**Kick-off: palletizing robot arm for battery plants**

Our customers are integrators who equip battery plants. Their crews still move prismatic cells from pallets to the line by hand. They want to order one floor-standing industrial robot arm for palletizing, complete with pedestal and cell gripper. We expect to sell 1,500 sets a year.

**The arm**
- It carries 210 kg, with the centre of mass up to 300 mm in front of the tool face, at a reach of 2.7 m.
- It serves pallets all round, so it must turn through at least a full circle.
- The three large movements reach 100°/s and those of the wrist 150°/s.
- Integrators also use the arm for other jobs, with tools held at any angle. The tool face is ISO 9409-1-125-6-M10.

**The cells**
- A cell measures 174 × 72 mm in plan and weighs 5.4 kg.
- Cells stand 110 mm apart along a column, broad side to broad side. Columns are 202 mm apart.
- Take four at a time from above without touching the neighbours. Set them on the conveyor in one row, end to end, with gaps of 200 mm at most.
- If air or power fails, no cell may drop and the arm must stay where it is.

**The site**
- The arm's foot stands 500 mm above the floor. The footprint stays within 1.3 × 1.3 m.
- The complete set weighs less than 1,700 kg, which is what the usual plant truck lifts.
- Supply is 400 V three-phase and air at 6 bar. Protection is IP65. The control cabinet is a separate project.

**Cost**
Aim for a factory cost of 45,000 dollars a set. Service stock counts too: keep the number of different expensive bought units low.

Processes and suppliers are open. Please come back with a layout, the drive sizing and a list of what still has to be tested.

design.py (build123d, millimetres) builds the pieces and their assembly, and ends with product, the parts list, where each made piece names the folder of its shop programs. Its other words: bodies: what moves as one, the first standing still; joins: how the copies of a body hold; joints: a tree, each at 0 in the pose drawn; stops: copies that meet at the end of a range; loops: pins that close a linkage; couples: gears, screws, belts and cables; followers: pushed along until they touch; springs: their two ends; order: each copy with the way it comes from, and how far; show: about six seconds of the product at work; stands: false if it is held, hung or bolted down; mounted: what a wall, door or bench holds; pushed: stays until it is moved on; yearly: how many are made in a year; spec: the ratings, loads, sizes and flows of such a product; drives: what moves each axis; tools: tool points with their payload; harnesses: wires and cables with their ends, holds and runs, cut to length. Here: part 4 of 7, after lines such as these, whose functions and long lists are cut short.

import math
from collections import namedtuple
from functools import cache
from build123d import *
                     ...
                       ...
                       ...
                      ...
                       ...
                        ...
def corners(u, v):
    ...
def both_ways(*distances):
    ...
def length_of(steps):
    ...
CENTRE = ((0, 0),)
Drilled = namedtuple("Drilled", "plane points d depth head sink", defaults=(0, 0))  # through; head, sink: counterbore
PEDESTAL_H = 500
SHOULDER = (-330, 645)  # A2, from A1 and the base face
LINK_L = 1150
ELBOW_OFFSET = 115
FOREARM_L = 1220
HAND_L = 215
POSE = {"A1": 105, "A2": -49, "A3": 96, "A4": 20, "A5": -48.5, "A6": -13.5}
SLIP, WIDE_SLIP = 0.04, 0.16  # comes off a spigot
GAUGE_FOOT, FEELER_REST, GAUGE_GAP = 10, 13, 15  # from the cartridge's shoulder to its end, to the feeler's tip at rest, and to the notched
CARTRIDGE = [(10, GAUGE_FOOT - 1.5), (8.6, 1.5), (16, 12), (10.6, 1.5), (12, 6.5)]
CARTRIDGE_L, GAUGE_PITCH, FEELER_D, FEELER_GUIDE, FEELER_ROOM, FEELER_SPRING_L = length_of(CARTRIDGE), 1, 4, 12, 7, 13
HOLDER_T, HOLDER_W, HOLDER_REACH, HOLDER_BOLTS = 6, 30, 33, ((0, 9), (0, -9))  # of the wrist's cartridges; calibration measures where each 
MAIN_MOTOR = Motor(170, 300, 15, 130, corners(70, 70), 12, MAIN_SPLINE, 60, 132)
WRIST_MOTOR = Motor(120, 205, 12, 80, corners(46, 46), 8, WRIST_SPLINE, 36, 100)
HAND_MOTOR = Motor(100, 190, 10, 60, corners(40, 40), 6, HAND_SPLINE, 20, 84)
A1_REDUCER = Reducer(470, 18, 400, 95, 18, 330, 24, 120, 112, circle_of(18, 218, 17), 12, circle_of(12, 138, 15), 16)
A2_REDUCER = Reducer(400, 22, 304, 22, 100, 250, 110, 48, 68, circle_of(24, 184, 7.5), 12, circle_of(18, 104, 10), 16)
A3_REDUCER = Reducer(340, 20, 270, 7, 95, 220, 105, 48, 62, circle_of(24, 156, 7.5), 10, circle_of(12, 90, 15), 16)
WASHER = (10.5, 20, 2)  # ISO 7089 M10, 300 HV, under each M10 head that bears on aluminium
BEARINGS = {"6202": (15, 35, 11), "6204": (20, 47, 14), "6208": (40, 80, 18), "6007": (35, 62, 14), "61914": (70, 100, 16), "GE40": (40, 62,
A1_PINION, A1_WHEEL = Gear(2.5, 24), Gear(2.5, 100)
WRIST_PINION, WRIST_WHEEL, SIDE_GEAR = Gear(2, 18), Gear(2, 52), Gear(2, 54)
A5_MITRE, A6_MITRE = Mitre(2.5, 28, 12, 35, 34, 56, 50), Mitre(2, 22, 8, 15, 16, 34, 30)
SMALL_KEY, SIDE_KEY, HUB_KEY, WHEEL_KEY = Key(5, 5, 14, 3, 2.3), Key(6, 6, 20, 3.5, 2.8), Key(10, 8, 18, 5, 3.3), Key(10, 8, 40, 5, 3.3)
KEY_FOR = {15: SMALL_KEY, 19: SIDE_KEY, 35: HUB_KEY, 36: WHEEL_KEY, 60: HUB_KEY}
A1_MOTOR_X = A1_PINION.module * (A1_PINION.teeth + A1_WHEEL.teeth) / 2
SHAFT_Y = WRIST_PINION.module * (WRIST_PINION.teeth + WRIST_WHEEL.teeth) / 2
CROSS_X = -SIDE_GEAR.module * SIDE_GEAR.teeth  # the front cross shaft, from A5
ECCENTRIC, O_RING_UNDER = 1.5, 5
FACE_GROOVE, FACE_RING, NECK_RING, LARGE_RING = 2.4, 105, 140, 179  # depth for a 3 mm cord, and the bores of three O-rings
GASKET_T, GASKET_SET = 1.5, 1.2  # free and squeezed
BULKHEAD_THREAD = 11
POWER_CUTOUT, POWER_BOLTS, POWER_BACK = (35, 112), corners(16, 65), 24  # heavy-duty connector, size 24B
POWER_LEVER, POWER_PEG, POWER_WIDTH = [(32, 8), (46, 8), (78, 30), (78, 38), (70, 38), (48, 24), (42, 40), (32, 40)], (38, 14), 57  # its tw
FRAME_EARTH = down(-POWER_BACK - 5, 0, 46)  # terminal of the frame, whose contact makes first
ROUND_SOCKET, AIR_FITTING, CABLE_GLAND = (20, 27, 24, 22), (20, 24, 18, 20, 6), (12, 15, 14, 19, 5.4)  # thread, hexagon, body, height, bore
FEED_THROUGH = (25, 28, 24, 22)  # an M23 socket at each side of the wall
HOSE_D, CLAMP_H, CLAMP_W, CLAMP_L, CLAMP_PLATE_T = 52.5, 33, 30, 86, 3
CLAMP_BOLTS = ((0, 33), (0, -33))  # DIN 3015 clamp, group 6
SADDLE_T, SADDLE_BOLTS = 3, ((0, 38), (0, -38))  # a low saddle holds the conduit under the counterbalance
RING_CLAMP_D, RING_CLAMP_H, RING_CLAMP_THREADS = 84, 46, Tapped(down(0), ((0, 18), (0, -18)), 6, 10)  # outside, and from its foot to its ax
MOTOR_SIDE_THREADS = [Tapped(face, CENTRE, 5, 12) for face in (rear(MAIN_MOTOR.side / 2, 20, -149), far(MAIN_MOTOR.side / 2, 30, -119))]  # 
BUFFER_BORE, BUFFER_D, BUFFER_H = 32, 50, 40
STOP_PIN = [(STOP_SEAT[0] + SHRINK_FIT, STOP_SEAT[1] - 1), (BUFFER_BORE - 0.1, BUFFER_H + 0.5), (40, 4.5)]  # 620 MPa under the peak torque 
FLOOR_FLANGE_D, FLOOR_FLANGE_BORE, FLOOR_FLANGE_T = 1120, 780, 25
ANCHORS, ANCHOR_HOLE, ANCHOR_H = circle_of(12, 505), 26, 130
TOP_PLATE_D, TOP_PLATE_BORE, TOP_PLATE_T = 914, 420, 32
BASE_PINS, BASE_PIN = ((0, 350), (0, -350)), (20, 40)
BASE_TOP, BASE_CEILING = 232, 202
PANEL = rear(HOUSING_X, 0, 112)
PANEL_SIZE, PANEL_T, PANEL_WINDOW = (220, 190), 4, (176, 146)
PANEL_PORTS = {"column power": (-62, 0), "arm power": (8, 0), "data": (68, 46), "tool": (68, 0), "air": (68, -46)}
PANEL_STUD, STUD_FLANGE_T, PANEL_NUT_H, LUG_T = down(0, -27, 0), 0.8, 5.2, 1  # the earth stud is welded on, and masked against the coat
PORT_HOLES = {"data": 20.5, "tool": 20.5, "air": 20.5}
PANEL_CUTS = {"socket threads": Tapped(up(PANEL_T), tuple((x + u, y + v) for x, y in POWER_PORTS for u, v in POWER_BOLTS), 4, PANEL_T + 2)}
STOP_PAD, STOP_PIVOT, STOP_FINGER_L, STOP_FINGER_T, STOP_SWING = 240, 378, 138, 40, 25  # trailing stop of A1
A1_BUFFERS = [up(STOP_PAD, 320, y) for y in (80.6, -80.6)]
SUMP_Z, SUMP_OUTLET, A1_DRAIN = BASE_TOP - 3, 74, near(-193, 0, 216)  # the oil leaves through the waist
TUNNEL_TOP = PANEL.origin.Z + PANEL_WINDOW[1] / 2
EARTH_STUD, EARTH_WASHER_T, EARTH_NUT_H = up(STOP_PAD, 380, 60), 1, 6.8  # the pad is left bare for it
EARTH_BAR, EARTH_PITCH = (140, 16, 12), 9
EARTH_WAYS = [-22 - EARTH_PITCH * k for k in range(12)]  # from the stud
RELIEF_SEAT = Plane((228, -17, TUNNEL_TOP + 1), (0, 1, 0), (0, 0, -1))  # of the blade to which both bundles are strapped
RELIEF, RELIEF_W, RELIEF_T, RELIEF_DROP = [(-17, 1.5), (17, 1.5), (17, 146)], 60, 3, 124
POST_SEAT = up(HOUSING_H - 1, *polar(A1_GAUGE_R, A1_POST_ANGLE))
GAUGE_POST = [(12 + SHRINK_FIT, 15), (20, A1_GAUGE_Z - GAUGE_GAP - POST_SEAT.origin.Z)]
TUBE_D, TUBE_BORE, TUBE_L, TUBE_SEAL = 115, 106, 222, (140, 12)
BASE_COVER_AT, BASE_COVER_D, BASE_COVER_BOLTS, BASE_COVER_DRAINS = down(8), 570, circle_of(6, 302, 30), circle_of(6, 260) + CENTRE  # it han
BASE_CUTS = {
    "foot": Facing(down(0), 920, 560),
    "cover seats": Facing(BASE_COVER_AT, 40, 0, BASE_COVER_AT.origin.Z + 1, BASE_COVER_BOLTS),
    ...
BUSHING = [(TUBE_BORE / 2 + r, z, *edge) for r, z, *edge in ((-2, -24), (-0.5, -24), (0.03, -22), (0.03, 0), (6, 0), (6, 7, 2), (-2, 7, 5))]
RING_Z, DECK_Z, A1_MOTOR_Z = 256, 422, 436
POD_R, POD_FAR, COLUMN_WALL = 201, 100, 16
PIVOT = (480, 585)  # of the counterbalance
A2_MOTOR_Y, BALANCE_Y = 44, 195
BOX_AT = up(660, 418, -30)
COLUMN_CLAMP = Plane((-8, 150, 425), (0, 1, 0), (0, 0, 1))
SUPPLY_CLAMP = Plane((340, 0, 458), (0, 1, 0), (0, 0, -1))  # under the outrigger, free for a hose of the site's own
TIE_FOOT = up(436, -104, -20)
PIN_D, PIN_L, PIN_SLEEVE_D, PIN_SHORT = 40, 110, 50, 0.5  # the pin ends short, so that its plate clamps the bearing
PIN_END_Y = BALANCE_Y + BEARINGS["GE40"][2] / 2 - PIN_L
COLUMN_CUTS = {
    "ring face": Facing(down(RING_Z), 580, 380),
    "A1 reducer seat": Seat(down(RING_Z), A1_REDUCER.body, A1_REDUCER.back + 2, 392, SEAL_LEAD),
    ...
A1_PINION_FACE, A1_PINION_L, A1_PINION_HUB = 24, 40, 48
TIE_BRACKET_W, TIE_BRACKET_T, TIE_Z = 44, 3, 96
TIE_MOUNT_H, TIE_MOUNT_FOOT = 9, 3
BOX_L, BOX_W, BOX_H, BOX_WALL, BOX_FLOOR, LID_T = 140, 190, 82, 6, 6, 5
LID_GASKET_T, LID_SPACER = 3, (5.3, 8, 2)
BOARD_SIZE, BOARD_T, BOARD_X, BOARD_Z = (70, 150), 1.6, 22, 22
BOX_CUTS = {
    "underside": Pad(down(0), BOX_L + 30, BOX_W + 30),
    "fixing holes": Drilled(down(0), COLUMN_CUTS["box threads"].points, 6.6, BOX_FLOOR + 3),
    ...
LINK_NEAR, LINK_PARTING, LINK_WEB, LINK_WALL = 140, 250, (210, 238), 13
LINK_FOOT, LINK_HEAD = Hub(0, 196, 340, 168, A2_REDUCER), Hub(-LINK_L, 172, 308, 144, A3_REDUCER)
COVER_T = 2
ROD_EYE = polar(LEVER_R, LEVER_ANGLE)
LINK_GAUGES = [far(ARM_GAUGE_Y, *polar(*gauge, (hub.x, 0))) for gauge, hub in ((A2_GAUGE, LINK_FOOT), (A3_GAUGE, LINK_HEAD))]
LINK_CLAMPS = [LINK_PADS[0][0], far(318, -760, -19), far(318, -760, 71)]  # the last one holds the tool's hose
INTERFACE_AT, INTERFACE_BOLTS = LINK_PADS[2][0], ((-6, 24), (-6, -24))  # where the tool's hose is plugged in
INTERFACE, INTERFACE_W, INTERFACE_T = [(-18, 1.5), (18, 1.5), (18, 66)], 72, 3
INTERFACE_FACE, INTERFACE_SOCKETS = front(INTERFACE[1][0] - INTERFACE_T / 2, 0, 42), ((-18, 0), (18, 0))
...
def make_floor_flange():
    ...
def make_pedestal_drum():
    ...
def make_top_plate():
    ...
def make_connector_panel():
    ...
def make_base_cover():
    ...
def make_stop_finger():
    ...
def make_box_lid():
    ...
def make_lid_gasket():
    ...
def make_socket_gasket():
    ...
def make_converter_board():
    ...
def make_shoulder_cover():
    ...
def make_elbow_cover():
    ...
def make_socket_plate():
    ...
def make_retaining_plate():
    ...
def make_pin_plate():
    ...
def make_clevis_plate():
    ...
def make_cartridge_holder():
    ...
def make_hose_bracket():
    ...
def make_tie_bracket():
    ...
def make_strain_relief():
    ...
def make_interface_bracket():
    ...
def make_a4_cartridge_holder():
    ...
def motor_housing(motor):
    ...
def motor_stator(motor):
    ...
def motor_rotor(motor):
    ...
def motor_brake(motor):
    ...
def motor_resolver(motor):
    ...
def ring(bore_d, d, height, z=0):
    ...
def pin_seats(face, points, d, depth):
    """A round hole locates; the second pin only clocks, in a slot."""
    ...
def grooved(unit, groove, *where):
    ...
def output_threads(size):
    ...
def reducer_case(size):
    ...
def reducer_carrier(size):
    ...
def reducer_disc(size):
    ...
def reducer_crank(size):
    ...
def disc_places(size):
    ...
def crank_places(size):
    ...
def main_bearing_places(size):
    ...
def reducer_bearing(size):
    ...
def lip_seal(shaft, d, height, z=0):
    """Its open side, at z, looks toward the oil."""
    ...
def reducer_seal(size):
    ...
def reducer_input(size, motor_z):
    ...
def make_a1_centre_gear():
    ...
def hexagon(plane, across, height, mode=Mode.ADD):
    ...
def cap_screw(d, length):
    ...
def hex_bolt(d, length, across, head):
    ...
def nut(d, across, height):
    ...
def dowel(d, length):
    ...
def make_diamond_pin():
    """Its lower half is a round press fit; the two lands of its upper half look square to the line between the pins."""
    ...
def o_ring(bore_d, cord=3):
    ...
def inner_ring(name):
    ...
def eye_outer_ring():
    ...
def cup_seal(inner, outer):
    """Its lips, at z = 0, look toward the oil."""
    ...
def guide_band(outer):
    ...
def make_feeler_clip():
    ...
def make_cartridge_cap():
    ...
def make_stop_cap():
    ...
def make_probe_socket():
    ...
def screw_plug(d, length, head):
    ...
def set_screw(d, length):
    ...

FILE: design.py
def make_accumulator():
    r, end = ACCUMULATOR_D / 2, ACCUMULATOR_L
    with BuildPart() as shell:
        turn([(4, -12), (9, -12), (9, 0), (17, 0), (17, 22), (r, 44, 46), (r, end - 2, 52), (0, end), (0, end - 5), (r - 5, end - 7, 47), (r - 5, 47, 41), (4, 24)])
        hexagon(up(0), 36, 16)
        bore(down(0), 8, 16)  # oil port
        boss(up(end - 4), 26, 14)  # gas valve
    return shell.part


def make_accumulator_elbow():
    rise = ELBOW_THREAD.plane.origin.Z
    with BuildPart() as elbow:
        add(hex_bolt(14, 11, 22, 10))
        boss(up(10), 20, rise - 10)
        turn([(0, 0), (14, 0), (14, -34, 8), (0, -34)], ELBOW_THREAD.plane)
        machine({"outlet": ELBOW_THREAD})
        bore(up(rise), 8, rise + 11)
    return elbow.part


def make_accumulator_clamp():
    with BuildPart() as clamp:
        with BuildSketch():
            for grow, mode in ((STRAP_T, Mode.ADD), (0, Mode.SUBTRACT)):
                for y, d in ((0, BARREL_D), (-ACCUMULATOR_R, ACCUMULATOR_D)):
                    with Locations((0, y)):
                        Circle(d / 2 + grow, mode=mode)
                if grow:
                    with Locations((0, -BARREL_D / 2)):
                        Rectangle(56, 28)  # the saddle, through which its screw draws both bands tight
        extrude(amount=STRAP_W / 2, both=True)
    return clamp.part


def make_pressure_gauge():
    with BuildPart() as gauge:
        boss(down(0), 10, 9)
        hexagon(up(0), 14, 14)
        turn([(0, -11), (21, -11, 3), (21, 13), (18, 13), (18, 11), (0, 11)], rear(0, 0, 32))
    return gauge.part


def make_fill_coupling():
    with BuildPart() as coupling:
        add(hex_bolt(10, 8, 17, 8))
        turn([(0, 8), (7, 8), (7, 13), (10, 13), (10, 32, 2), (0, 32)])  # its cap
    return coupling.part


def make_bellows():
    """Its collars grip the gland and the rod; their two band clamps aren't drawn"""
    on_gland, on_rod = 19, ROD_D / 2 - 0.3
    radii = [d / 2 - BELLOWS_WALL - dip for d in BELLOWS_FOLDS for dip in (FOLD_DEPTH, 0)]
    step = (BELLOWS_L - 20) / len(radii)
    wave = [(r, 10 + k * step) for k, r in enumerate(radii)]
    inner = [(on_gland, 0), (on_gland, 10), *wave, (on_rod, BELLOWS_L - 9), (on_rod, BELLOWS_L)]
    outer = [(on_gland, 0), (on_gland, 8), (radii[0], 8), *inner[2:]]
    with BuildPart() as bellows:
        turn(inner + [(r + BELLOWS_WALL, z) for r, z in outer[::-1]])
        for r, z in wave[1::2][:BELLOWS_VENTS]:
            bore(far(r + BELLOWS_WALL + 1, 0, z), BELLOWS_VENT_D, FOLD_DEPTH)
    return bellows.part


def make_clamp_half():
    with BuildPart() as half:
        block(up(0), CLAMP_W, CLAMP_L, CLAMP_H, 5)
        bore(rear(CLAMP_W, 0, CLAMP_H), HOSE_D, 2 * CLAMP_W)
        bore(up(CLAMP_H), 6.6, CLAMP_H, CLAMP_BOLTS)
    return half.part


def make_hose_saddle():
    r, ear = HOSE_D / 2, SADDLE_BOLTS[0][1] + 9
    with BuildPart() as saddle:
        with BuildSketch(rear(0)):
            Rectangle(2 * ear, SADDLE_T, align=(Align.CENTER, Align.MIN))
            for size, mode in ((r + SADDLE_T, Mode.ADD), (r, Mode.SUBTRACT)):
                SlotCenterToCenter(HOSE_D, 2 * size, rotation=90, mode=mode)
        extrude(amount=CLAMP_W / 2, both=True)
        split(bisect_by=up(0))
        bore(up(SADDLE_T), 6.6, SADDLE_T, SADDLE_BOLTS)
    return saddle.part


def ring_clamp(bore_d):
    """A hinged ring on a foot, shut by the latch on top."""
    r, half = RING_CLAMP_D / 2, CLAMP_W / 2
    with BuildPart() as clamp:
        turn([(0, -half), (r, -half, 4), (r, half, 4), (0, half)], rear(0, 0, RING_CLAMP_H))
        block(up(0), CLAMP_W - 10, 52, 26, 4)
        block(up(RING_CLAMP_H + r - 6), 14, 30, 10, 4)
        bore(rear(half, 0, RING_CLAMP_H), bore_d, CLAMP_W)
        machine({"threads": RING_CLAMP_THREADS})
    return clamp.part


def make_guide_sleeve():
    r, way_r, room, stop = SLEEVE_D / 2, HOSE_D / 2 + 2.5, SLEEVE_BORE / 2, SLEEVE_END + COLLAR_L + TAKE_UP
    mouth = [(way_r, SLEEVE_END), (way_r, 6, 8), (way_r + 4, 0), (r, 0, 3)]
    return turned([*mouth, *[(u, SLEEVE_L - z, *edge) for u, z, *edge in mouth[::-1]], (room - 1.5, SLEEVE_L - SLEEVE_END), (room - 1.5, stop), (room, stop), (room, SLEEVE_END)])


def make_hose_collar():
    r, flange, nose = HOSE_D / 2, SLEEVE_BORE / 2 - 0.2, COLLAR_TUBE - COLLAR_L
    return turned([(r, 0), (flange, 0), (flange, COLLAR_L), (r + 2.3, COLLAR_L), (r + 2.3, COLLAR_TUBE), (r, COLLAR_TUBE), (r, nose), (r + 0.8, nose), (r + 0.8, COLLAR_L), (r, COLLAR_L)])


def make_tie_mount():
    with BuildPart() as mount:
        block(up(0), 18, 28, TIE_MOUNT_H, 3)
        block(near(15, 0, 5.5), 7, 3, 30, 0.5, mode=Mode.SUBTRACT)
        machine({"screw hole": Drilled(up(TIE_MOUNT_H), CENTRE, 5.5, TIE_MOUNT_H, 10, TIE_MOUNT_H - TIE_MOUNT_FOOT)})
    return mount.part


def bulkhead(thread, across, d, height, passage=0):
    """A socket, gland or air fitting whose thread goes through a wall."""
    with BuildPart() as fitting:
        boss(down(0), thread, BULKHEAD_THREAD)
        hexagon(up(0), across, 5)
        boss(up(5), d, height - 5)
        if passage:
            bore(up(height), passage, height + BULKHEAD_THREAD)
    return fitting.part


def make_feed_through():
    with BuildPart() as coupler:
        add(bulkhead(*FEED_THROUGH))
        boss(down(0), 23, FEED_THROUGH[3])
    return coupler.part


def make_power_socket():
    with BuildPart() as socket:
        block(down(0), POWER_CUTOUT[0] - 1, POWER_CUTOUT[1] - 1, POWER_BACK, 2)
        block(up(0), 44, 140, 4, 5)
        block(up(4), 43, 120, 24, 6)
        block(down(28), 35, 112, 12, 3, mode=Mode.SUBTRACT)
        bore(up(16), 3, 12, [(u, 6.7 * (k - 5.5)) for u in (-8, 8) for k in range(12)])
        bore(up(4), 4.5, 4, POWER_BOLTS)
        block(FRAME_EARTH, 12, 9, -6, 1)
        with BuildPart():
            extrude(outline(POWER_LEVER, rear(0), 2), POWER_WIDTH / 2 - 2, both=True)
            block(up(0), POWER_WIDTH - 10, 144, 50, 1, mode=Mode.SUBTRACT)
            for side in (rear, front):
                boss(Plane((0, *POWER_PEG), z_dir=side(0).z_dir).offset(POWER_WIDTH / 2), 7, -8)
            mirror(about=Plane.XZ)
    return socket.part


def make_earth_bar():
    """It hangs under the earth stud; the wires come from below, and their screws look toward the panel."""
    length, width, height = EARTH_BAR
    with BuildPart() as bar:
        block(down(0, 0, 10 - length / 2), width, length, height, 1)
        bore(up(0), 8.5, height)
        bore(down(-height), 5, height - 1, [(0, -y) for y in EARTH_WAYS])
        boss(rear(width / 2, 0, -height / 2), 7, 3, [(y, 0) for y in EARTH_WAYS])
    return bar.part


def make_panel_stud():
    return turned([(0, 0), (3.75, 0), (3.75, STUD_FLANGE_T), (3, STUD_FLANGE_T), (3, 16), (0, 16)])


def nipples(mouths, d=12):
    for mouth in mouths:
        boss(mouth, d, -9)


def make_valve_cluster():
    width, length, height = CLUSTER
    with BuildPart() as cluster:
        block(up(0), *CLUSTER, 3)  # sub-base
        block(up(0, 0, CLUSTER_BOLTS[0][1]), width + 40, 22, CLUSTER_FOOT_T, 5)
        block(up(height, 0, 12 - length / 2), width - 4, 22, 42, 4)  # regulator and bus node
        boss(up(height + 42, 7, 12 - length / 2), 16, 10, taper=4)  # knob
        boss(front(2 - width / 2, 12 - length / 2, 46), 20, 10)  # gauge
        for y in CLUSTER_VALVES:
            block(up(height, 0, y), width - 2, 20, 12, 2)
            block(up(height + 12, 0, y), 20, 18, 25, 2)
            boss(up(height + 12, 0, y), 17, 32, [(u, 0) for u in both_ways(21)])  # coils
        boss(far(length / 2, 0, height / 2), 13, 18, [(u, 0) for u in both_ways(18)], taper=5)  # silencers
        nipples(CLUSTER_INLETS + CLUSTER_OUTLETS)
        bore(up(CLUSTER_FOOT_T), 5.5, CLUSTER_FOOT_T, CLUSTER_BOLTS)
    return cluster.part


def make_swivel_body():
    length, width, height = SWIVEL
    with BuildPart() as body:
        block(up(0), *SWIVEL, 5)
        for end in (front(-length / 2, 0, 58), rear(length / 2, 0, 58)):
            boss(end, 36, 4, ((-30, 0), (30, 0)))  # covers of the two rack pistons
            boss(end, 14, 16, ((-30, 0), (30, 0)))  # their stop screws
        nipples(SWIVEL_PORTS)
        bore(up(height), TABLE_JOURNAL[0], TABLE_JOURNAL[1])
        bore(up(height - TABLE_JOURNAL[1] + 10), TABLE_JOURNAL[0] + 10, 10)
        machine({"threads": SWIVEL_THREADS})
        pin_seats(down(0), HEAD_DOWELS, 6.03, 9)
    return body.part


def make_swivel_table():
    r, top, foot = TABLE_JOURNAL[0] / 2 - 0.03, SWIVEL[2], SWIVEL[2] - TABLE_JOURNAL[1]
    table = turned([(0, foot + 0.05), (r + 5, foot + 0.05), (r + 5, foot + 9.95), (r, foot + 9.95), (r, top + 1), (TABLE_D / 2, top + 1), (TABLE_D / 2, top + TABLE_H, 1), (0, top + TABLE_H)],
                   {"threads": TABLE_THREADS})
    return grooved(table, pin_seats, TABLE_THREADS.plane, HEAD_DOWELS, 6.03, 9)


def make_gripper_body():
    (length, width, height), (piston_d, piston_l, piston_at) = GRIPPER, JAW_PISTON
    with BuildPart() as body:
        block(rear(-length / 2, 0, GRIPPER_AXIS), width, height, length, 16)
        for y in both_ways(9, 24):  # grooves for the jaw switch
            block(rear(-length / 2, y, GRIPPER_H), 5, 8, length, 1, mode=Mode.SUBTRACT)
        block(up(0), *POST, GRIPPER_FLANGE, 5)
        boss(up(GRIPPER_FLANGE), 64, GRIPPER_H - height - GRIPPER_FLANGE)
        top = near(-width / 2, 0, GRIPPER_AXIS)
        block(top.offset(-6), 56, 48, 29, 5)  # port block, with two flow controls
        boss(top.offset(23), 13, 12, [(u, 12) for u in both_ways(14)])
        boss(top.offset(35), 9, 10, [(u, 12) for u in both_ways(14)])
        nipples(GRIPPER_PORTS)
        for side in (90, -90):
            middle = Plane(spin(side) * far(0, 0, GRIPPER_AXIS).location)
            boss(middle.offset(length / 2), 32, 14, [(-JAW_ROD_X, 0)], taper=3)  # cap of the other jaw's spring
            boss(middle.offset(length / 2), 22, 4, [(JAW_GUIDE_X, 0), (JAW_ROD_X, 0)])  # wipers
            bore(middle.offset(length), JAW_ROD_D + 0.1, length + 30, [(JAW_GUIDE_X, 0)])
            bore(middle.offset(length), JAW_ROD_D + 0.1, length - piston_at, [(JAW_ROD_X, 0)])
            bore(middle.offset(piston_at), piston_d + 0.1, piston_l + JAW_STROKE, [(JAW_ROD_X, 0)])
        bore(up(GRIPPER_H), 14, height, HEAD_BOLTS)
        bore(up(GRIPPER_FLANGE), 9, GRIPPER_FLANGE, HEAD_BOLTS)
        pin_seats(down(0), HEAD_DOWELS, 6.03, 9)
    return body.part


def make_gripper_jaw():
    (piston_d, piston_l, piston_at), inward = JAW_PISTON, near(0, 0, GRIPPER_AXIS - GRIPPER_H)
    with BuildPart() as jaw:
        extrude(outline(JAW_PLATE, near(0)), JAW_T / 2, both=True)
        boss(inward, JAW_ROD_D, JAW_X + 10, [(JAW_GUIDE_X, 0)])
        boss(inward, JAW_ROD_D, JAW_X - piston_at, [(JAW_ROD_X, 0)])
        boss(inward.offset(JAW_X - piston_at), piston_d, piston_l, [(JAW_ROD_X, 0)])
        for x in (JAW_GUIDE_X, JAW_ROD_X):  # the rods' nuts
            hexagon(far(JAW_T / 2, x, inward.origin.Z), 17, 7)
        machine({"threads": JAW_THREADS})
    return jaw.part


def make_valve_box():
    length, width, height = VALVE_BOX
    with BuildPart() as box:
        block(up(0), length, width, height, 8)
        fillet(box.edges().group_by(Axis.Z)[-1], 5)
        block(up(height - 34), length + 3, width + 3, 6, 9)  # rim of the lid
        block(up(0), length - 20, 2 * RAIL_Y + 30, VALVE_FOOT_T, 6)
        bore(up(VALVE_FOOT_T), 5.5, VALVE_FOOT_T, VALVE_BOLTS)
        bore(up(height), 11, 4, corners(length / 2 - 14, width / 2 - 14))
        for u, v in corners(length / 2 - 14, width / 2 - 14):  # screws of the lid
            boss(up(height - 4, u, v), 8.5, 3)
            hexagon(up(height - 1, u, v), 4, -2.5, Mode.SUBTRACT)
        nipples([*VALVE_INLETS, *VALVE_SOCKETS, *[mouth for head in VALVE_OUTLETS for mouth in head]])
    return box.part


def sensor(size, threads, socket):
    with BuildPart() as case:
        block(up(0), *size, 5)
        fillet(case.edges().group_by(Axis.Z)[-1], 3)
        block(near(-size[1] / 2, 0, size[2] / 2), 0.7 * size[0], 0.5 * size[2], -1, 3, mode=Mode.SUBTRACT)  # its window
        if size is READER:
            block(READER_HOOD, 42, 42, 62, 5)
        nipples([socket])
        machine({"threads": threads})
    return case.part


# ================================================================ where everything stands
def spin(angle):
    return Rot(0, 0, angle)


def lift(z):
    return Pos(0, 0, z)


CELL = spin(POSE["A1"])
BASE = CELL * lift(PEDESTAL_H)
COLUMN = lift(PEDESTAL_H)
LINK = COLUMN * Pos(SHOULDER[0], 0, SHOULDER[1]) * Rot(0, -POSE["A2"], 0)
ARM = LINK * Pos(-LINK_L, 0, 0) * Rot(0, -POSE["A3"], 0)
WRIST = ARM * Pos(-FOREARM_L, 0, ELBOW_OFFSET)
ROLL = WRIST * Rot(POSE["A4"], 0, 0)
HAND = ROLL * Rot(0, -POSE["A5"], 0)
FLANGE = HAND * Rot(POSE["A6"], 0, 0) * front(0).location
TOOL = FLANGE * lift(HAND_L)

A1_CASE, A1_CARRIER = (frame * down(RING_Z).location for frame in (COLUMN, BASE))
A1_CASE *= spin(-2 * math.degrees(math.atan2(*A1_REDUCER.case_bolts[0][::-1])))
A1_GEAR = COLUMN * down(RING_Z).location
A2_CASE, A2_CARRIER = COLUMN * far(POD_FAR, *SHOULDER).location, LINK * far(POD_FAR).location
A3_CASE, A3_CARRIER = ARM * far(CUP_FAR).location, LINK * far(CUP_FAR, -LINK_L).location
A1_SEAT = COLUMN * down(A1_MOTOR_Z, A1_MOTOR_X).location
MAIN_MOTORS = [A1_SEAT * spin(90), COLUMN * far(A2_MOTOR_Y, *SHOULDER).location, ARM * far(A3_MOTOR_Y).location * spin(180)]
MAIN_ROTORS = [A1_SEAT * spin(180 / A1_PINION.teeth), *MAIN_MOTORS[1:]]
A1_PINION_END = MAIN_ROTORS[0] * lift(MAIN_MOTOR.shaft + 1)

# Each shaft of the wrist is turned so that its teeth lie in its neighbour's gaps.
A4_AXIS = ROLL * rear(0).location
PINION_TURN = (180 - POSE["A4"] * WRIST_WHEEL.teeth) / WRIST_PINION.teeth
SHAFT_LINES = [WRIST * rear(0, y).location * spin(PINION_TURN) for y in (-SHAFT_Y, SHAFT_Y)]
PINIONS = [line * lift(x - 1) for line, x in zip(SHAFT_LINES, (A4_WHEEL_X, A5_WHEEL_X))]
WRIST_MOTORS = [ARM * front(MOTOR_FACE_X, y, ELBOW_OFFSET).location * spin(angle) for y, angle in ((-SHAFT_Y, 180), (SHAFT_Y, 90))]
WRIST_ROTORS = [line * down(FOREARM_L + MOTOR_FACE_X).location for line in SHAFT_LINES]
A6_PLATE = WRIST * rear(WRIST_JOINT).location
A6_MOTOR = A6_PLATE * down(MOTOR_PLATE_T).location * spin(90)
A6_ROTOR = A4_AXIS * down(WRIST_JOINT + MOTOR_PLATE_T).location
A5_INPUT = ROLL * far(0).location * spin(180 / A5_MITRE.teeth)
REAR_TURN = 180 / A6_MITRE.teeth - POSE["A5"]
FRONT_TURN = 180 / SIDE_GEAR.teeth - REAR_TURN
CROSS_LINES = [HAND * near(0).location * spin(REAR_TURN), HAND * near(0, CROSS_X).location * spin(FRONT_TURN)]
A6_INPUT = HAND * front(CROSS_X).location * spin(180 / A6_MITRE.teeth - FRONT_TURN)
PAIRS = [line * lift(PINION_PAIR_X) for line in SHAFT_LINES] + [line * lift(-CASE_FLOOR - PAIR_L) for line in CROSS_LINES]
SPACERS = [pair * lift(BEARINGS["6204"][2]) for pair in PAIRS]
PAIR_BEARINGS = [at for pair, spacer, length in zip(PAIRS, SPACERS, 2 * [PINION_SPACER_L] + 2 * [SPACER_L]) for at in (pair, spacer * lift(length))]
KEYED_SHAFTS = [(A4_AXIS * lift(HOLLOW_X), HOLLOW_KEYS), (A4_AXIS * lift(A6_MITRE.start), CENTRE_KEYS), (A4_AXIS, [A4_INPUT_KEY]), (A5_INPUT, [A5_INPUT_KEY]),
                (A6_INPUT, [A6_INPUT_KEY]), *[(line * lift(A6_MITRE.start), CROSS_KEYS) for line in CROSS_LINES], *[(pinion, PINION_KEYS) for pinion in PINIONS]]
KEY_SIZES = {"Key": SMALL_KEY, "Side gear key": SIDE_KEY, "Hub key": HUB_KEY, "Wheel key": WHEEL_KEY}
KEYS = {name: [frame * Pos(d / 2 - size.sunk, 0, z) for frame, keys in KEYED_SHAFTS for d, z in keys if KEY_FOR[d] is size] for name, size in KEY_SIZES.items()}
COUPLINGS = [line * end.location for line in SHAFT_LINES for end in (down(PINION_END + length_of(SPLINED_END)), up(REAR_SHAFT_END - SPRING_L - length_of(SPLINED_END)))]

BALANCE = COLUMN * Plane((PIVOT[0], BALANCE_Y, PIVOT[1]), (0, 1, 0), (BALANCE_EYE[0] - PIVOT[0], 0, BALANCE_EYE[1] - PIVOT[1])).location
ROD = BALANCE * lift(BALANCE_L - EYE_NECK - ROD_L)
OIL_BLOCK = BALANCE * lift(MANIFOLD_Z)
ELBOWS = [OIL_BLOCK * port.location for port in ELBOW_PORTS]
ROD_GLAND = BALANCE * lift(BARREL_Z + BARREL_L - PLUG_L)
PINS = [COLUMN * far(PIN_END_Y, *PIVOT).location, LINK * far(LINK_NEAR, *ROD_EYE).location]
EYE_BEARINGS = [frame * far(BALANCE_Y - BEARINGS["GE40"][2] / 2, *at).location for frame, at in ((COLUMN, PIVOT), (LINK, ROD_EYE))]
RETAINING_PLATES = [A1_PINION_END] + [pin * down(0).location for pin in PINS]

PANEL_FACE = BASE * PANEL.location * lift(PANEL_T)
PORTS = {name: PANEL_FACE * Pos(*at) for name, at in PANEL_PORTS.items()}
SIDE_PORTS = [ARM * SIDE_PORT.location * Pos(u, v, GASKET_SET + SIDE_PLATE_T) * spin(30) for u, v in SIDE_SOCKETS]
SQUEEZED = lift((GASKET_SET - GASKET_T) / 2)
EARTH = BASE * EARTH_STUD.location
EARTH_HEAD = EARTH * down(TUNNEL_TOP - EARTH_BAR[2] - STOP_PAD).location
PANEL_EARTH = BASE * PANEL.location * PANEL_STUD.location
EARTH_WASHERS = [EARTH, EARTH * lift(EARTH_WASHER_T + EARTH_NUT_H)]  # the first nut makes the contact; the second one takes the site's lead
INTERFACE_PORTS = [LINK * INTERFACE_AT.location * INTERFACE_FACE.location * Pos(u, v) for u, v in INTERFACE_SOCKETS]  # tool cable and air
SOCKET_NUTS = [port * down(-wall).location for ports, wall in (([PORTS[name] for name in PORT_HOLES], PANEL_T), (INTERFACE_PORTS, INTERFACE_T)) for port in ports]
TUBE = BASE * lift(SUMP_Z - BASE_CUTS["tube seat"].depth)
HOLDERS = [WRIST * A4_HOLDER_AT.location, HAND * A5_HOLDER_AT.location, HAND * A6_HOLDER_AT.location]
STOP = BASE * up(STOP_PAD, STOP_PIVOT).location
BOX = COLUMN * BOX_AT.location
BRACKET = ARM * Pos(0, BRACKET_Y, BRACKET_Z)
GEAR_COVER = HAND * near(CASE_RIM - GASKET_SET).location
CLAMPS = [*[LINK * seat.location for seat in LINK_CLAMPS], BRACKET * ELBOW_CLAMP.location, COLUMN * SUPPLY_CLAMP.location]
SADDLE = COLUMN * COLUMN_CLAMP.location
SLEEVE = BRACKET * SLEEVE_SEAT.location * front(SLEEVE_L / 2, 0, RING_CLAMP_H).location
COLLAR = SLEEVE * lift(SLEEVE_END)
HAND_CLAMP = TOOL * lift(SPACER_FLANGE) * HOSE_ARM_CLAMP.location
BEAM_BACK = TOOL * lift(SPACER_H)
SWIVELS = [BEAM_BACK * Pos(x, HEAD_Y, BEAM_T) for x in HEADS]
POSTS = [swivel * TABLE_THREADS.plane.location for swivel in SWIVELS]
HEAD_PINS = [joint * Pos(u, v, -8) for joint in SWIVELS + [post * lift(z) for post in POSTS for z in (0, POST_H)] for u, v in HEAD_DOWELS]
JAWS = [post * spin(side) * Pos(0, JAW_X, POST_H + GRIPPER_H) for post in POSTS for side in (90, -90)]
GUIDES = [jaw * FINGER_SEAT.location * seat.location for jaw in JAWS for seat in GUIDE_SEATS]
FRAME_SIDES = [BEAM_BACK * spin(angle) for angle in (0, 180)]
DECKS = [side * near(-BEAM[1] / 2).location for side in FRAME_SIDES]
BACK_PLATES = [side * down(-RAIL).location for side in FRAME_SIDES]
HOOD_SEAT = BEAM_BACK * down(FRAME_BACK).location
VALVE_CLUSTERS = [DECKS[0] * Pos(x, CLUSTER_Z, DECK_T) for x in CLUSTERS]
VALVES = HOOD_SEAT * Pos(VALVE_BOX_X, 0)
SENSORS, FAR_END = (BEAM_BACK * end.location for end in BEAM_ENDS)
RANGER_SEATS = [SENSORS * seat.location * lift(SENSOR_BLOCK[2]) for seat in RANGERS_AT]
TIE_MOUNTS = [*[MAIN_MOTORS[0] * cut.plane.location * spin(180) for cut in MOTOR_SIDE_THREADS], *[DECKS[0] * Pos(x, -RAIL / 2, DECK_T) for x in DECK_MOUNTS]]

def on(frame, cut, grip=0):
    return [frame * at for at in spots(cut, grip)]


BOLT_SEATS = on(BASE, BASE_CUTS["bolt seats"])
OIL_PLUGS = [*on(COLUMN, COLUMN_CUTS["A1 filler"]), *on(COLUMN, COLUMN_CUTS["A2 oil ports"]), *on(LINK, LINK_CUTS["foot oil port"]),
             *on(LINK, LINK_CUTS["head oil port"]), *on(ARM, FOREARM_CUTS["A3 drain"])]
SMALL_PLUGS = [*on(BASE, BASE_CUTS["drain"]), *on(WRIST, BODY_CUTS["drain"]), *on(WRIST, BODY_CUTS["filler"]), *on(GEAR_COVER, GEAR_COVER_CUTS["oil port"])]
CARTRIDGES = [*on(COLUMN, COLUMN_CUTS["cartridge thread"]), *[LINK * seat.location for seat in LINK_GAUGES], HOLDERS[0] * A4_GAUGE.location,
              *[at for holder in HOLDERS[1:] for at in on(holder, HOLDER_CUTS["cartridge thread"])]]
BLANKING_PLUGS = on(COLUMN, COLUMN_CUTS["boss threads"]) + on(ARM, FOREARM_CUTS["top boss thread"])
PROBE_PORT, VENT_PORT = on(BOX, BOX_CUTS["port threads"])
WASHERS = {"A5 carrier": on(HAND, SWIVEL_CUTS["carrier holes"], -SWIVEL_CUTS["carrier holes"].sink), "Tool": [TOOL * Pos(u, v, SPACER_FLANGE) for u, v in TOOL_BOLTS],
           "Beam": on(TOOL, SPACER_CUTS["beam threads"], BEAM_T)}
BUFFERS = [*[BASE * seat.location for seat in A1_BUFFERS], LINK * LINK_CUTS["buffer seat"].plane.location, ARM * A3_BUFFER.location]
FACE_RINGS = [face * lift(-FACE_GROOVE / 2) for face in (
    A2_CARRIER * lift(A2_REDUCER.out), A3_CARRIER * lift(A3_REDUCER.out), ROLL * near(BARREL_FAR).location)]
LARGE_RINGS = [A1_CARRIER * lift(A1_REDUCER.out - FACE_GROOVE / 2), A4_AXIS * lift(BODY_FRONT + 5)]
SEALING_WASHERS = on(HAND, CASE_CUTS["fixing holes"], -CASE_CUTS["fixing holes"].sink)

# Cap screws ISO 4762, class 12.9, tightened to torque with locking compound: thread, length, and where their heads bear
SCREWS = {
    "A1 case screw": (12, 40, on(COLUMN, COLUMN_CUTS["ring threads"], A1_REDUCER.thick)),
    "A1 carrier screw": (16, 50, on(A1_CARRIER, output_threads(A1_REDUCER), BASE_TOP - BASE_CEILING)),
    "A1 motor screw": (12, 30, on(COLUMN, COLUMN_CUTS["A1 motor threads"], MAIN_MOTOR.flange)),
    "A2 case screw": (12, 40, on(COLUMN, COLUMN_CUTS["A2 threads"], A2_REDUCER.thick)),
    "A2 carrier screw": (16, 50, on(A2_CARRIER, output_threads(A2_REDUCER), LINK_WEB[1] - LINK_WEB[0])),
    "A2 motor screw": (12, 30, on(COLUMN, COLUMN_CUTS["A2 motor threads"], MAIN_MOTOR.flange)),
    "A3 case screw": (10, 35, on(ARM, FOREARM_CUTS["A3 threads"], A3_REDUCER.thick)),
    "A3 carrier screw": (16, 50, on(A3_CARRIER, output_threads(A3_REDUCER), LINK_WEB[1] - LINK_WEB[0])),
    "A3 motor screw": (12, 30, on(ARM, FOREARM_CUTS["A3 motor threads"], MAIN_MOTOR.flange)),
    "Wrist motor screw": (8, 25, [at for axis in ("A4", "A5") for at in on(ARM, FOREARM_CUTS[f"{axis} motor threads"], WRIST_MOTOR.flange)]),
    "Wrist screw": (10, 200, on(ARM, FOREARM_CUTS["nose threads"], WRIST_JOINT - BODY_FRONT + 12)),
    "Motor plate screw": (8, 25, on(WRIST, BODY_CUTS["plate threads"], MOTOR_PLATE_T)),
    "A6 motor screw": (6, 20, on(A6_PLATE, MOTOR_PLATE_CUTS["motor threads"], HAND_MOTOR.flange)),
    "Neck screw": (8, 80, on(ROLL, NECK_CUTS["flange threads"], NECK_SCREW_GRIP)),
    "A4 keeper screw": (6, 25, on(WRIST, BODY_CUTS["keeper threads"], 12)),
    "A5 case screw": (8, 30, on(ROLL, NECK_CUTS["A5 screw seats"])),
    **{f"{joint} screw": (10, 35, [at * lift(WASHER[2]) for at in places]) for joint, places in WASHERS.items()},
    "Holder screw": (5, 16, [at for frame, cuts in ((WRIST, BODY_CUTS), (HAND, CASE_CUTS), (HAND, SWIVEL_CUTS)) for at in on(frame, cuts["holder threads"], HOLDER_T)]),
    "A6 case screw": (6, 25, on(HAND, SWIVEL_CUTS["A6 threads"], 9)),
    "Flange screw": (8, 25, on(FLANGE, A6_OUT_THREADS, TOOL_FLANGE_T - TOOL_FLANGE_CUTS["carrier holes"].sink)),
    "Gear case screw": (8, 25, [at * lift(1) for at in SEALING_WASHERS]),
    "Retainer screw": (5, 10, [at for end in ("rear", "front") for at in on(HAND, CASE_CUTS[f"{end} retainer threads"], RETAINER_T)]),
    "Gear cover screw": (5, 16, on(HAND, CASE_CUTS["cover threads"], GASKET_SET + GEAR_COVER_SEAT)),
    "Retaining screw": (10, 25, [at * lift(RETAINING_PLATE_T) for at in RETAINING_PLATES]),
    "Base cover screw": (5, 10, on(BASE, BASE_CUTS["cover threads"], COVER_T)),
    "Panel screw": (6, 16, on(BASE, BASE_CUTS["panel threads"], PANEL_T)),
    "Socket screw": (4, 8, on(BASE * PANEL.location, PANEL_CUTS["socket threads"], 4)),
    "Tie bracket screw": (6, 12, on(COLUMN, COLUMN_CUTS["tie bracket threads"], TIE_BRACKET_T)),
    "Strain relief screw": (6, 12, on(BASE, BASE_CUTS["relief threads"], RELIEF_T)),
    "Interface screw": (6, 12, on(LINK, LINK_CUTS["interface threads"], INTERFACE_T)),
    "Box screw": (6, 16, on(COLUMN, COLUMN_CUTS["box threads"], BOX_FLOOR)),
    "Board screw": (3, 8, on(BOX, BOX_CUTS["board threads"], BOARD_T)),
    "Lid screw": (5, 16, on(BOX, BOX_CUTS["lid threads"], LID_SPACER[2] + LID_T)),
    "Link cover screw": (6, 12, [at for end in ("foot", "head") for at in on(LINK, LINK_CUTS[f"{end} cover threads"], COVER_T)]),
    "Socket plate screw": (5, 12, on(ARM, FOREARM_CUTS["side port threads"], GASKET_SET + SIDE_PLATE_T)),
    "Earth screw": (6, 10, on(LINK, LINK_CUTS["earth thread"])),
    "Hose bracket screw": (10, 20, on(ARM, FOREARM_CUTS["accessory threads"], BRACKET_T)),
    "Clamp screw": (6, 75, [clamp * Pos(u, v, 2 * CLAMP_H + CLAMP_PLATE_T) for clamp in CLAMPS for u, v in CLAMP_BOLTS]),
    "Saddle screw": (6, 12, on(COLUMN, COLUMN_CUTS["clamp threads"], SADDLE_T)),
    "Sleeve clamp screw": (6, 14, [at for seat in SLEEVE_CLAMPS for at in on(BRACKET * seat.location, RING_CLAMP_THREADS, BRACKET_T)]),
    "Hand clamp screw": (6, 14, on(HAND_CLAMP, RING_CLAMP_THREADS, HOSE_ARM_T)),
    "Tie mount screw": (5, 12, [mount * lift(TIE_MOUNT_FOOT) for mount in TIE_MOUNTS]),
    "Hose arm screw": (8, 20, [TOOL * Pos(u, v, SPACER_FLANGE + HOSE_ARM_T) for u, v in HOSE_ARM_BOLTS]),
    "Rail screw": (8, 16, on(BEAM_BACK, BEAM_CUTS["rail threads"], RAIL_WALL)),
    "Swivel screw": (8, 25, [at for swivel in SWIVELS for at in on(swivel, SWIVEL_THREADS, BEAM_T)]),
    "Gripper screw": (8, 200, [at for swivel in SWIVELS for at in on(swivel, TABLE_THREADS, POST_H + GRIPPER_FLANGE)]),
    "Finger screw": (8, 20, [at for jaw in JAWS for at in on(jaw, JAW_THREADS, FINGER_T - FINGER_CUTS["jaw holes"].sink)]),
    "Guide screw": (4, 20, [at for guide in GUIDES for at in on(guide, GUIDE_CUTS["screw holes"])]),
    "Cluster screw": (5, 16, [cluster * Pos(u, v, CLUSTER_FOOT_T) for cluster in VALVE_CLUSTERS for u, v in CLUSTER_BOLTS]),
    "Deck screw": (5, 10, [deck * Pos(x, -RAIL / 2, DECK_T) for deck, holes in zip(DECKS, (DECK_BOLTS, DECK_HOLES)) for x in holes]),
    "Back plate screw": (5, 10, [back * Pos(x, y, BACK_T) for back, holes in zip(BACK_PLATES, (BACK_BOLTS[1:], BACK_BOLTS[3:])) for x in holes for y in both_ways(RAIL_Y)]),
    "Hood screw": (5, 12, [HOOD_SEAT * Pos(u, v, BACK_T) for u, v in HOOD_BOLTS]),
    "Valve box screw": (5, 12, [VALVES * Pos(u, v, VALVE_FOOT_T) for u, v in VALVE_BOLTS]),
    "Sensor bracket screw": (6, 16, on(BEAM_BACK, BEAM_CUTS["near end threads"], END_T)),
    "End plate screw": (6, 16, on(BEAM_BACK, BEAM_CUTS["far end threads"], END_T)),
    "Sensor screw": (5, 14, on(SENSORS * READER_AT.location, READER_THREADS, END_T)),
    "Sensor block screw": (5, 70, [at for seat in RANGER_SEATS for at in on(seat, RANGER_THREADS, SENSOR_BLOCK[2] + END_T)])}


def each(places, piece):
    return [place * piece for place in places]


def inside(frame, places):
    return [frame * place for place in places]


def screws(name):
    d, length, places = SCREWS[name]
    return each(places, cap_screw(d, length))


if __name__ == "__main__":
    assembly = Compound(children=[
        CELL * make_floor_flange(),  # Floor flange-1
        CELL * lift(FLOOR_FLANGE_T) * make_pedestal_drum(),  # Pedestal drum-1
        BASE * lift(-TOP_PLATE_T) * make_top_plate(),  # Top plate-1
        *each([CELL * Pos(u, v, ANCHOR_H) for u, v in ANCHORS], ring(0, 20, -ANCHOR_H)),  # Anchor rod
        *each([CELL * Pos(u, v, FLOOR_FLANGE_T) for u, v in ANCHORS], ring(21, 37, 3)),  # Anchor washer
        *each([CELL * Pos(u, v, FLOOR_FLANGE_T + 3) for u, v in ANCHORS], nut(20, 30, 18)),  # Anchor nut
        BASE * Pos(*BASE_PINS[0], -BASE_PIN[1] / 2) * dowel(*BASE_PIN),  # Locating pin-1
        BASE * Pos(*BASE_PINS[1], -BASE_PIN[1] / 2) * make_diamond_pin(),  # Diamond pin-1
        BASE * make_base(),  # Base-1
        BASE * BASE_COVER_AT.location * make_base_cover(),  # Base cover-1
        *each(BOLT_SEATS, ring(25, 44, 4)),  # Base washer
        *each(on(BASE, BASE_CUTS["bolt seats"], 4), hex_bolt(24, 65, 36, 15)),  # Base bolt
        TUBE * make_cable_tube(),  # Cable tube-1
        TUBE * lift(TUBE_L) * turned(BUSHING),  # Cable bushing-1
        BASE * RELIEF_SEAT.location * make_strain_relief(),  # Strain relief-1
        BASE * PANEL.location * make_connector_panel(),  # Connector panel-1
        *each([PORTS["column power"], PORTS["arm power"]], make_power_socket()),  # Power socket
        *each([PORTS["data"], PORTS["tool"], INTERFACE_PORTS[0]], bulkhead(*ROUND_SOCKET)),  # Round socket
        *each([PORTS["air"], INTERFACE_PORTS[1]], bulkhead(*AIR_FITTING)),  # Air fitting
        *each(SOCKET_NUTS, nut(20, 24, 4)),  # Socket nut
        PANEL_EARTH * make_panel_stud(),  # Panel stud-1
        *each([PANEL_EARTH * lift(STUD_FLANGE_T + k * (PANEL_NUT_H + LUG_T)) for k in (0, 1)], nut(6, 10, PANEL_NUT_H)),  # Panel nut
        EARTH * lift(TUNNEL_TOP - STOP_PAD) * make_earth_bar(),  # Earth bar-1
        EARTH_HEAD * hex_bolt(8, 90, 13, 5.3),  # Earth stud-1
        *each(EARTH_WASHERS, ring(8.4, 16, EARTH_WASHER_T)),  # Earth washer
        *each([at * lift(EARTH_WASHER_T) for at in EARTH_WASHERS], nut(8, 13, EARTH_NUT_H)),  # Earth nut
        STOP * make_stop_finger(),  # Stop finger-1
        *each([at * lift(-STOP_PIN[0][1]) for at in (*BUFFERS, STOP)], make_stop_pin()),  # Stop pin
        *each(BUFFERS, ring(BUFFER_BORE, BUFFER_D, BUFFER_H)),  # Buffer
        BUFFERS[2] * lift(length_of(STOP_PIN[1:])) * make_stop_cap(),  # Stop cap-1
        *each([at * lift(-GAUGE_FOOT) for at in CARTRIDGES], make_gauge_cartridge()),  # Gauge cartridge
        *each([at * lift(-FEELER_REST) for at in CARTRIDGES], make_feeler_pin()),  # Feeler pin
        *each([at * lift(FEELER_GUIDE - GAUGE_FOOT) for at in CARTRIDGES], ring(5.3, 6.3, FEELER_SPRING_L)),  # Feeler spring
        *each([at * lift(-GAUGE_FOOT) for at in CARTRIDGES], make_feeler_clip()),  # Feeler clip
        *each([at * lift(CARTRIDGE[2][1]) for at in CARTRIDGES], make_cartridge_cap()),  # Cartridge cap
        BASE * POST_SEAT.location * lift(-GAUGE_POST[0][1]) * make_gauge_post(),  # Gauge post-1
        HOLDERS[0] * make_a4_cartridge_holder(),  # A4 cartridge holder-1
        *each(HOLDERS[1:], make_cartridge_holder()),  # Cartridge holder
        *each(BLANKING_PLUGS, screw_plug(12, 8, 17)),  # Blanking plug
        *each(OIL_PLUGS, screw_plug(18, 12, 23)),  # Oil plug
        *each(SMALL_PLUGS, screw_plug(14, 12, 19)),  # Small oil plug
        *each(FACE_RINGS, o_ring(FACE_RING)),  # Face O-ring
        A4_AXIS * lift(NECK_FACE + FACE_GROOVE / 2) * o_ring(NECK_RING),  # Neck O-ring-1
        *each(LARGE_RINGS, o_ring(LARGE_RING)),  # Large O-ring

        COLUMN * make_column(),  # Column-1
        A1_CASE * reducer_case(A1_REDUCER),  # A1 reducer case-1
        A1_CASE * reducer_seal(A1_REDUCER),  # A1 lip seal-1
        A1_CASE * lift(-3) * o_ring(A1_REDUCER.body - O_RING_UNDER),  # A1 O-ring-1
        *each(inside(A1_CASE, main_bearing_places(A1_REDUCER)), reducer_bearing(A1_REDUCER)),  # A1 main bearing
        A1_CARRIER * reducer_carrier(A1_REDUCER),  # A1 reducer carrier-1
        *each(inside(A1_CARRIER, disc_places(A1_REDUCER)), reducer_disc(A1_REDUCER)),  # A1 cycloid disc
        *each(inside(A1_CARRIER, crank_places(A1_REDUCER)), reducer_crank(A1_REDUCER)),  # A1 crankshaft
        A1_GEAR * make_a1_centre_gear(),  # A1 centre gear-1
        A1_PINION_END * lift(-A1_PINION_L) * make_a1_pinion(),  # A1 pinion-1
        COLUMN * lip_seal(TUBE_D, *TUBE_SEAL, DECK_Z + 3 - TUBE_SEAL[1]),  # Tube seal-1
        *each(MAIN_MOTORS, motor_housing(MAIN_MOTOR)),  # Main motor
        *each(MAIN_MOTORS, motor_stator(MAIN_MOTOR)),  # Main stator
        *each(MAIN_MOTORS, motor_brake(MAIN_MOTOR)),  # Main brake
        *each(MAIN_MOTORS, motor_resolver(MAIN_MOTOR)),  # Main resolver
        *each(MAIN_ROTORS, motor_rotor(MAIN_MOTOR)),  # Main rotor
        *each([motor * lift(4) for motor in MAIN_MOTORS], o_ring(MAIN_MOTOR.pilot - O_RING_UNDER)),  # Motor O-ring
        COLUMN * TIE_FOOT.location * make_tie_bracket(),  # Tie bracket-1
        *each(TIE_MOUNTS, make_tie_mount()),  # Tie mount
        BOX * make_converter_box(),  # Converter box-1
        BOX * Pos(BOARD_X, 0, BOARD_Z) * make_converter_board(),  # Converter board-1
        BOX * lift(BOX_H + (LID_SPACER[2] - LID_GASKET_T) / 2) * make_lid_gasket(),  # Lid gasket-1
        *each(on(BOX, BOX_CUTS["lid threads"]), ring(*LID_SPACER)),  # Lid spacer
        BOX * lift(BOX_H + LID_SPACER[2]) * make_box_lid(),  # Box lid-1
        *each(on(BOX, BOX_CUTS["gland threads"]), bulkhead(*CABLE_GLAND)),  # Cable gland
        PROBE_PORT * make_probe_socket(),  # Probe socket-1
        VENT_PORT * screw_plug(16, 8, 22),  # Vent plug-1

        A2_CASE * reducer_case(A2_REDUCER),  # A2 reducer case-1
        A2_CASE * reducer_seal(A2_REDUCER),  # A2 lip seal-1
        A2_CASE * lift(-3) * o_ring(A2_REDUCER.body - O_RING_UNDER),  # A2 O-ring-1
        *each(inside(A2_CASE, main_bearing_places(A2_REDUCER)), reducer_bearing(A2_REDUCER)),  # A2 main bearing
        A2_CARRIER * reducer_carrier(A2_REDUCER),  # A2 reducer carrier-1
        *each(inside(A2_CARRIER, disc_places(A2_REDUCER)), reducer_disc(A2_REDUCER)),  # A2 cycloid disc
        *each(inside(A2_CARRIER, crank_places(A2_REDUCER)), reducer_crank(A2_REDUCER)),  # A2 crankshaft
        A2_CASE * reducer_input(A2_REDUCER, A2_MOTOR_Y - POD_FAR),  # A2 reducer input-1
        LINK * make_link_arm(),  # Link arm-1

        LINK * far(LINK_FOOT.far).location * make_shoulder_cover(),  # Shoulder cover-1
        LINK * far(LINK_HEAD.far, LINK_HEAD.x).location * make_elbow_cover(),  # Elbow cover-1
        LINK * INTERFACE_AT.location * make_interface_bracket(),  # Interface bracket-1

        BALANCE * Plane((0, 0, 0), (0, 0, 1), (1, 0, 0)).location * make_cylinder_eye(),  # Cylinder eye-1
        BALANCE * lift(EYE_NECK - STUD_L) * make_cylinder_cap(),  # Cylinder cap-1
        BALANCE * lift(BARREL_Z) * make_barrel(),  # Barrel-1
        ROD_GLAND * make_rod_gland(),  # Rod gland-1
        ROD_GLAND * lift(GLAND_BAND_Z) * guide_band(ROD_D + 2 * BAND_T),  # Rod guide band-1
        ROD_GLAND * lift(GLAND_CUP_Z + CUP_GROOVE - CUP_H) * cup_seal(*ROD_CUP),  # Rod seal-1
        *each(on(BALANCE * lift(BARREL_Z), BARREL_CUTS["vent"]), hex_bolt(5, 5, 8, 4)),  # Breather
        BALANCE * lift(BARREL_Z + BARREL_L - RING_DEPTH) * o_ring(PLUG_NECK),  # Gland O-ring-1
        OIL_BLOCK * make_manifold(),  # Manifold-1
        *each([OIL_BLOCK * seat.location for seat in SET_SCREWS], set_screw(*SET_SCREW)),  # Set screw
        *each([OIL_BLOCK * lift(z) for z in (17, 39)], o_ring(BARREL_NECK - O_RING_UNDER)),  # Manifold O-ring
        *each(ELBOWS, make_accumulator_elbow()),  # Accumulator elbow
        *each([elbow * ELBOW_THREAD.plane.location for elbow in ELBOWS], make_accumulator()),  # Accumulator
        *each([BALANCE * spin(angle) * lift(z) for angle, z in zip((0, 90), STRAP_Z)], make_accumulator_clamp()),  # Accumulator clamp
        OIL_BLOCK * GAUGE_PORT.location * spin(180) * make_pressure_gauge(),  # Pressure gauge-1
        *each(on(OIL_BLOCK, MANIFOLD_CUTS["disc port"]), hex_bolt(10, 9, 17, 14)),  # Bursting disc
        *each(on(OIL_BLOCK, MANIFOLD_CUTS["fill port"]), make_fill_coupling()),  # Fill coupling
        BALANCE * lift(BELLOWS_Z) * make_bellows(),  # Bellows-1
        ROD * lift(-STUD_L) * make_piston_rod(),  # Piston rod-1
        ROD * lift(-PISTON_L) * make_piston(),  # Piston-1
        ROD * lift(PISTON_BAND_Z - PISTON_L) * guide_band(BORE_D - 2 * SLIP),  # Piston guide band-1
        ROD * down(PISTON_CUP_Z + CUP_H - PISTON_L).location * cup_seal(*PISTON_CUP),  # Piston seal-1
        ROD * lift(-RING_DEPTH) * o_ring(STUD_NECK),  # Stud O-ring-1
        BALANCE * Plane((0, 0, BALANCE_L), (0, 0, -1), (1, 0, 0)).location * make_rod_eye(),  # Rod eye-1
        *each(EYE_BEARINGS, inner_ring("GE40")),  # Eye bearing inner
        *each(EYE_BEARINGS, eye_outer_ring()),  # Eye bearing outer
        *each([pin * lift(PIN_SHORT) for pin in PINS], make_pivot_pin()),  # Pivot pin
        *each([PINS[1] * lift(z) for z in (0, PIN_L - PIN_SLEEVE_L)], make_pin_sleeve()),  # Pin sleeve
        RETAINING_PLATES[0] * make_retaining_plate(),  # Retaining plate-1
        RETAINING_PLATES[1] * make_pin_plate(),  # Pin plate-1
        RETAINING_PLATES[2] * make_clevis_plate(),  # Clevis plate-1

        A3_CASE * reducer_case(A3_REDUCER),  # A3 reducer case-1
        A3_CASE * reducer_seal(A3_REDUCER),  # A3 lip seal-1
        A3_CASE * lift(-3) * o_ring(A3_REDUCER.body - O_RING_UNDER),  # A3 O-ring-1
        *each(inside(A3_CASE, main_bearing_places(A3_REDUCER)), reducer_bearing(A3_REDUCER)),  # A3 main bearing
        A3_CARRIER * reducer_carrier(A3_REDUCER),  # A3 reducer carrier-1
        *each(inside(A3_CARRIER, disc_places(A3_REDUCER)), reducer_disc(A3_REDUCER)),  # A3 cycloid disc
        *each(inside(A3_CARRIER, crank_places(A3_REDUCER)), reducer_crank(A3_REDUCER)),  # A3 crankshaft
        A3_CASE * reducer_input(A3_REDUCER, A3_MOTOR_Y - CUP_FAR),  # A3 reducer input-1
        ARM * make_forearm(),  # Forearm-1
        ARM * SIDE_PORT.location * SQUEEZED * make_socket_gasket(),  # Socket gasket-1
        ARM * SIDE_PORT.location * lift(GASKET_SET) * make_socket_plate(),  # Socket plate-1
        *each(SIDE_PORTS, make_feed_through()),  # Feed-through
        *each([port * down(-SIDE_PLATE_T).location for port in SIDE_PORTS], nut(*FEED_THROUGH[:2], 4)),  # Feed-through nut
        *each(WRIST_MOTORS, motor_housing(WRIST_MOTOR)),  # Wrist motor
        *each(WRIST_MOTORS, motor_stator(WRIST_MOTOR)),  # Wrist stator
        *each(WRIST_MOTORS, motor_brake(WRIST_MOTOR)),  # Wrist brake
        *each(WRIST_MOTORS, motor_resolver(WRIST_MOTOR)),  # Wrist resolver
        *each(WRIST_ROTORS, motor_rotor(WRIST_MOTOR)),  # Wrist rotor
        *each([motor * lift(4) for motor in WRIST_MOTORS], o_ring(WRIST_MOTOR.pilot - O_RING_UNDER)),  # Wrist motor O-ring
        *each([line * lift(PINION_END) for line in SHAFT_LINES], make_connecting_shaft()),  # Connecting shaft
        *each([line * lift(REAR_SHAFT_END - SPRING_L) for line in SHAFT_LINES], ring(11, 14, SPRING_L)),  # Shaft spring
        *each(COUPLINGS, make_coupling()),  # Coupling
        BRACKET * make_hose_bracket(),  # Hose bracket-1
        *each([BRACKET * seat.location for seat in SLEEVE_CLAMPS], ring_clamp(SLEEVE_D)),  # Sleeve clamp
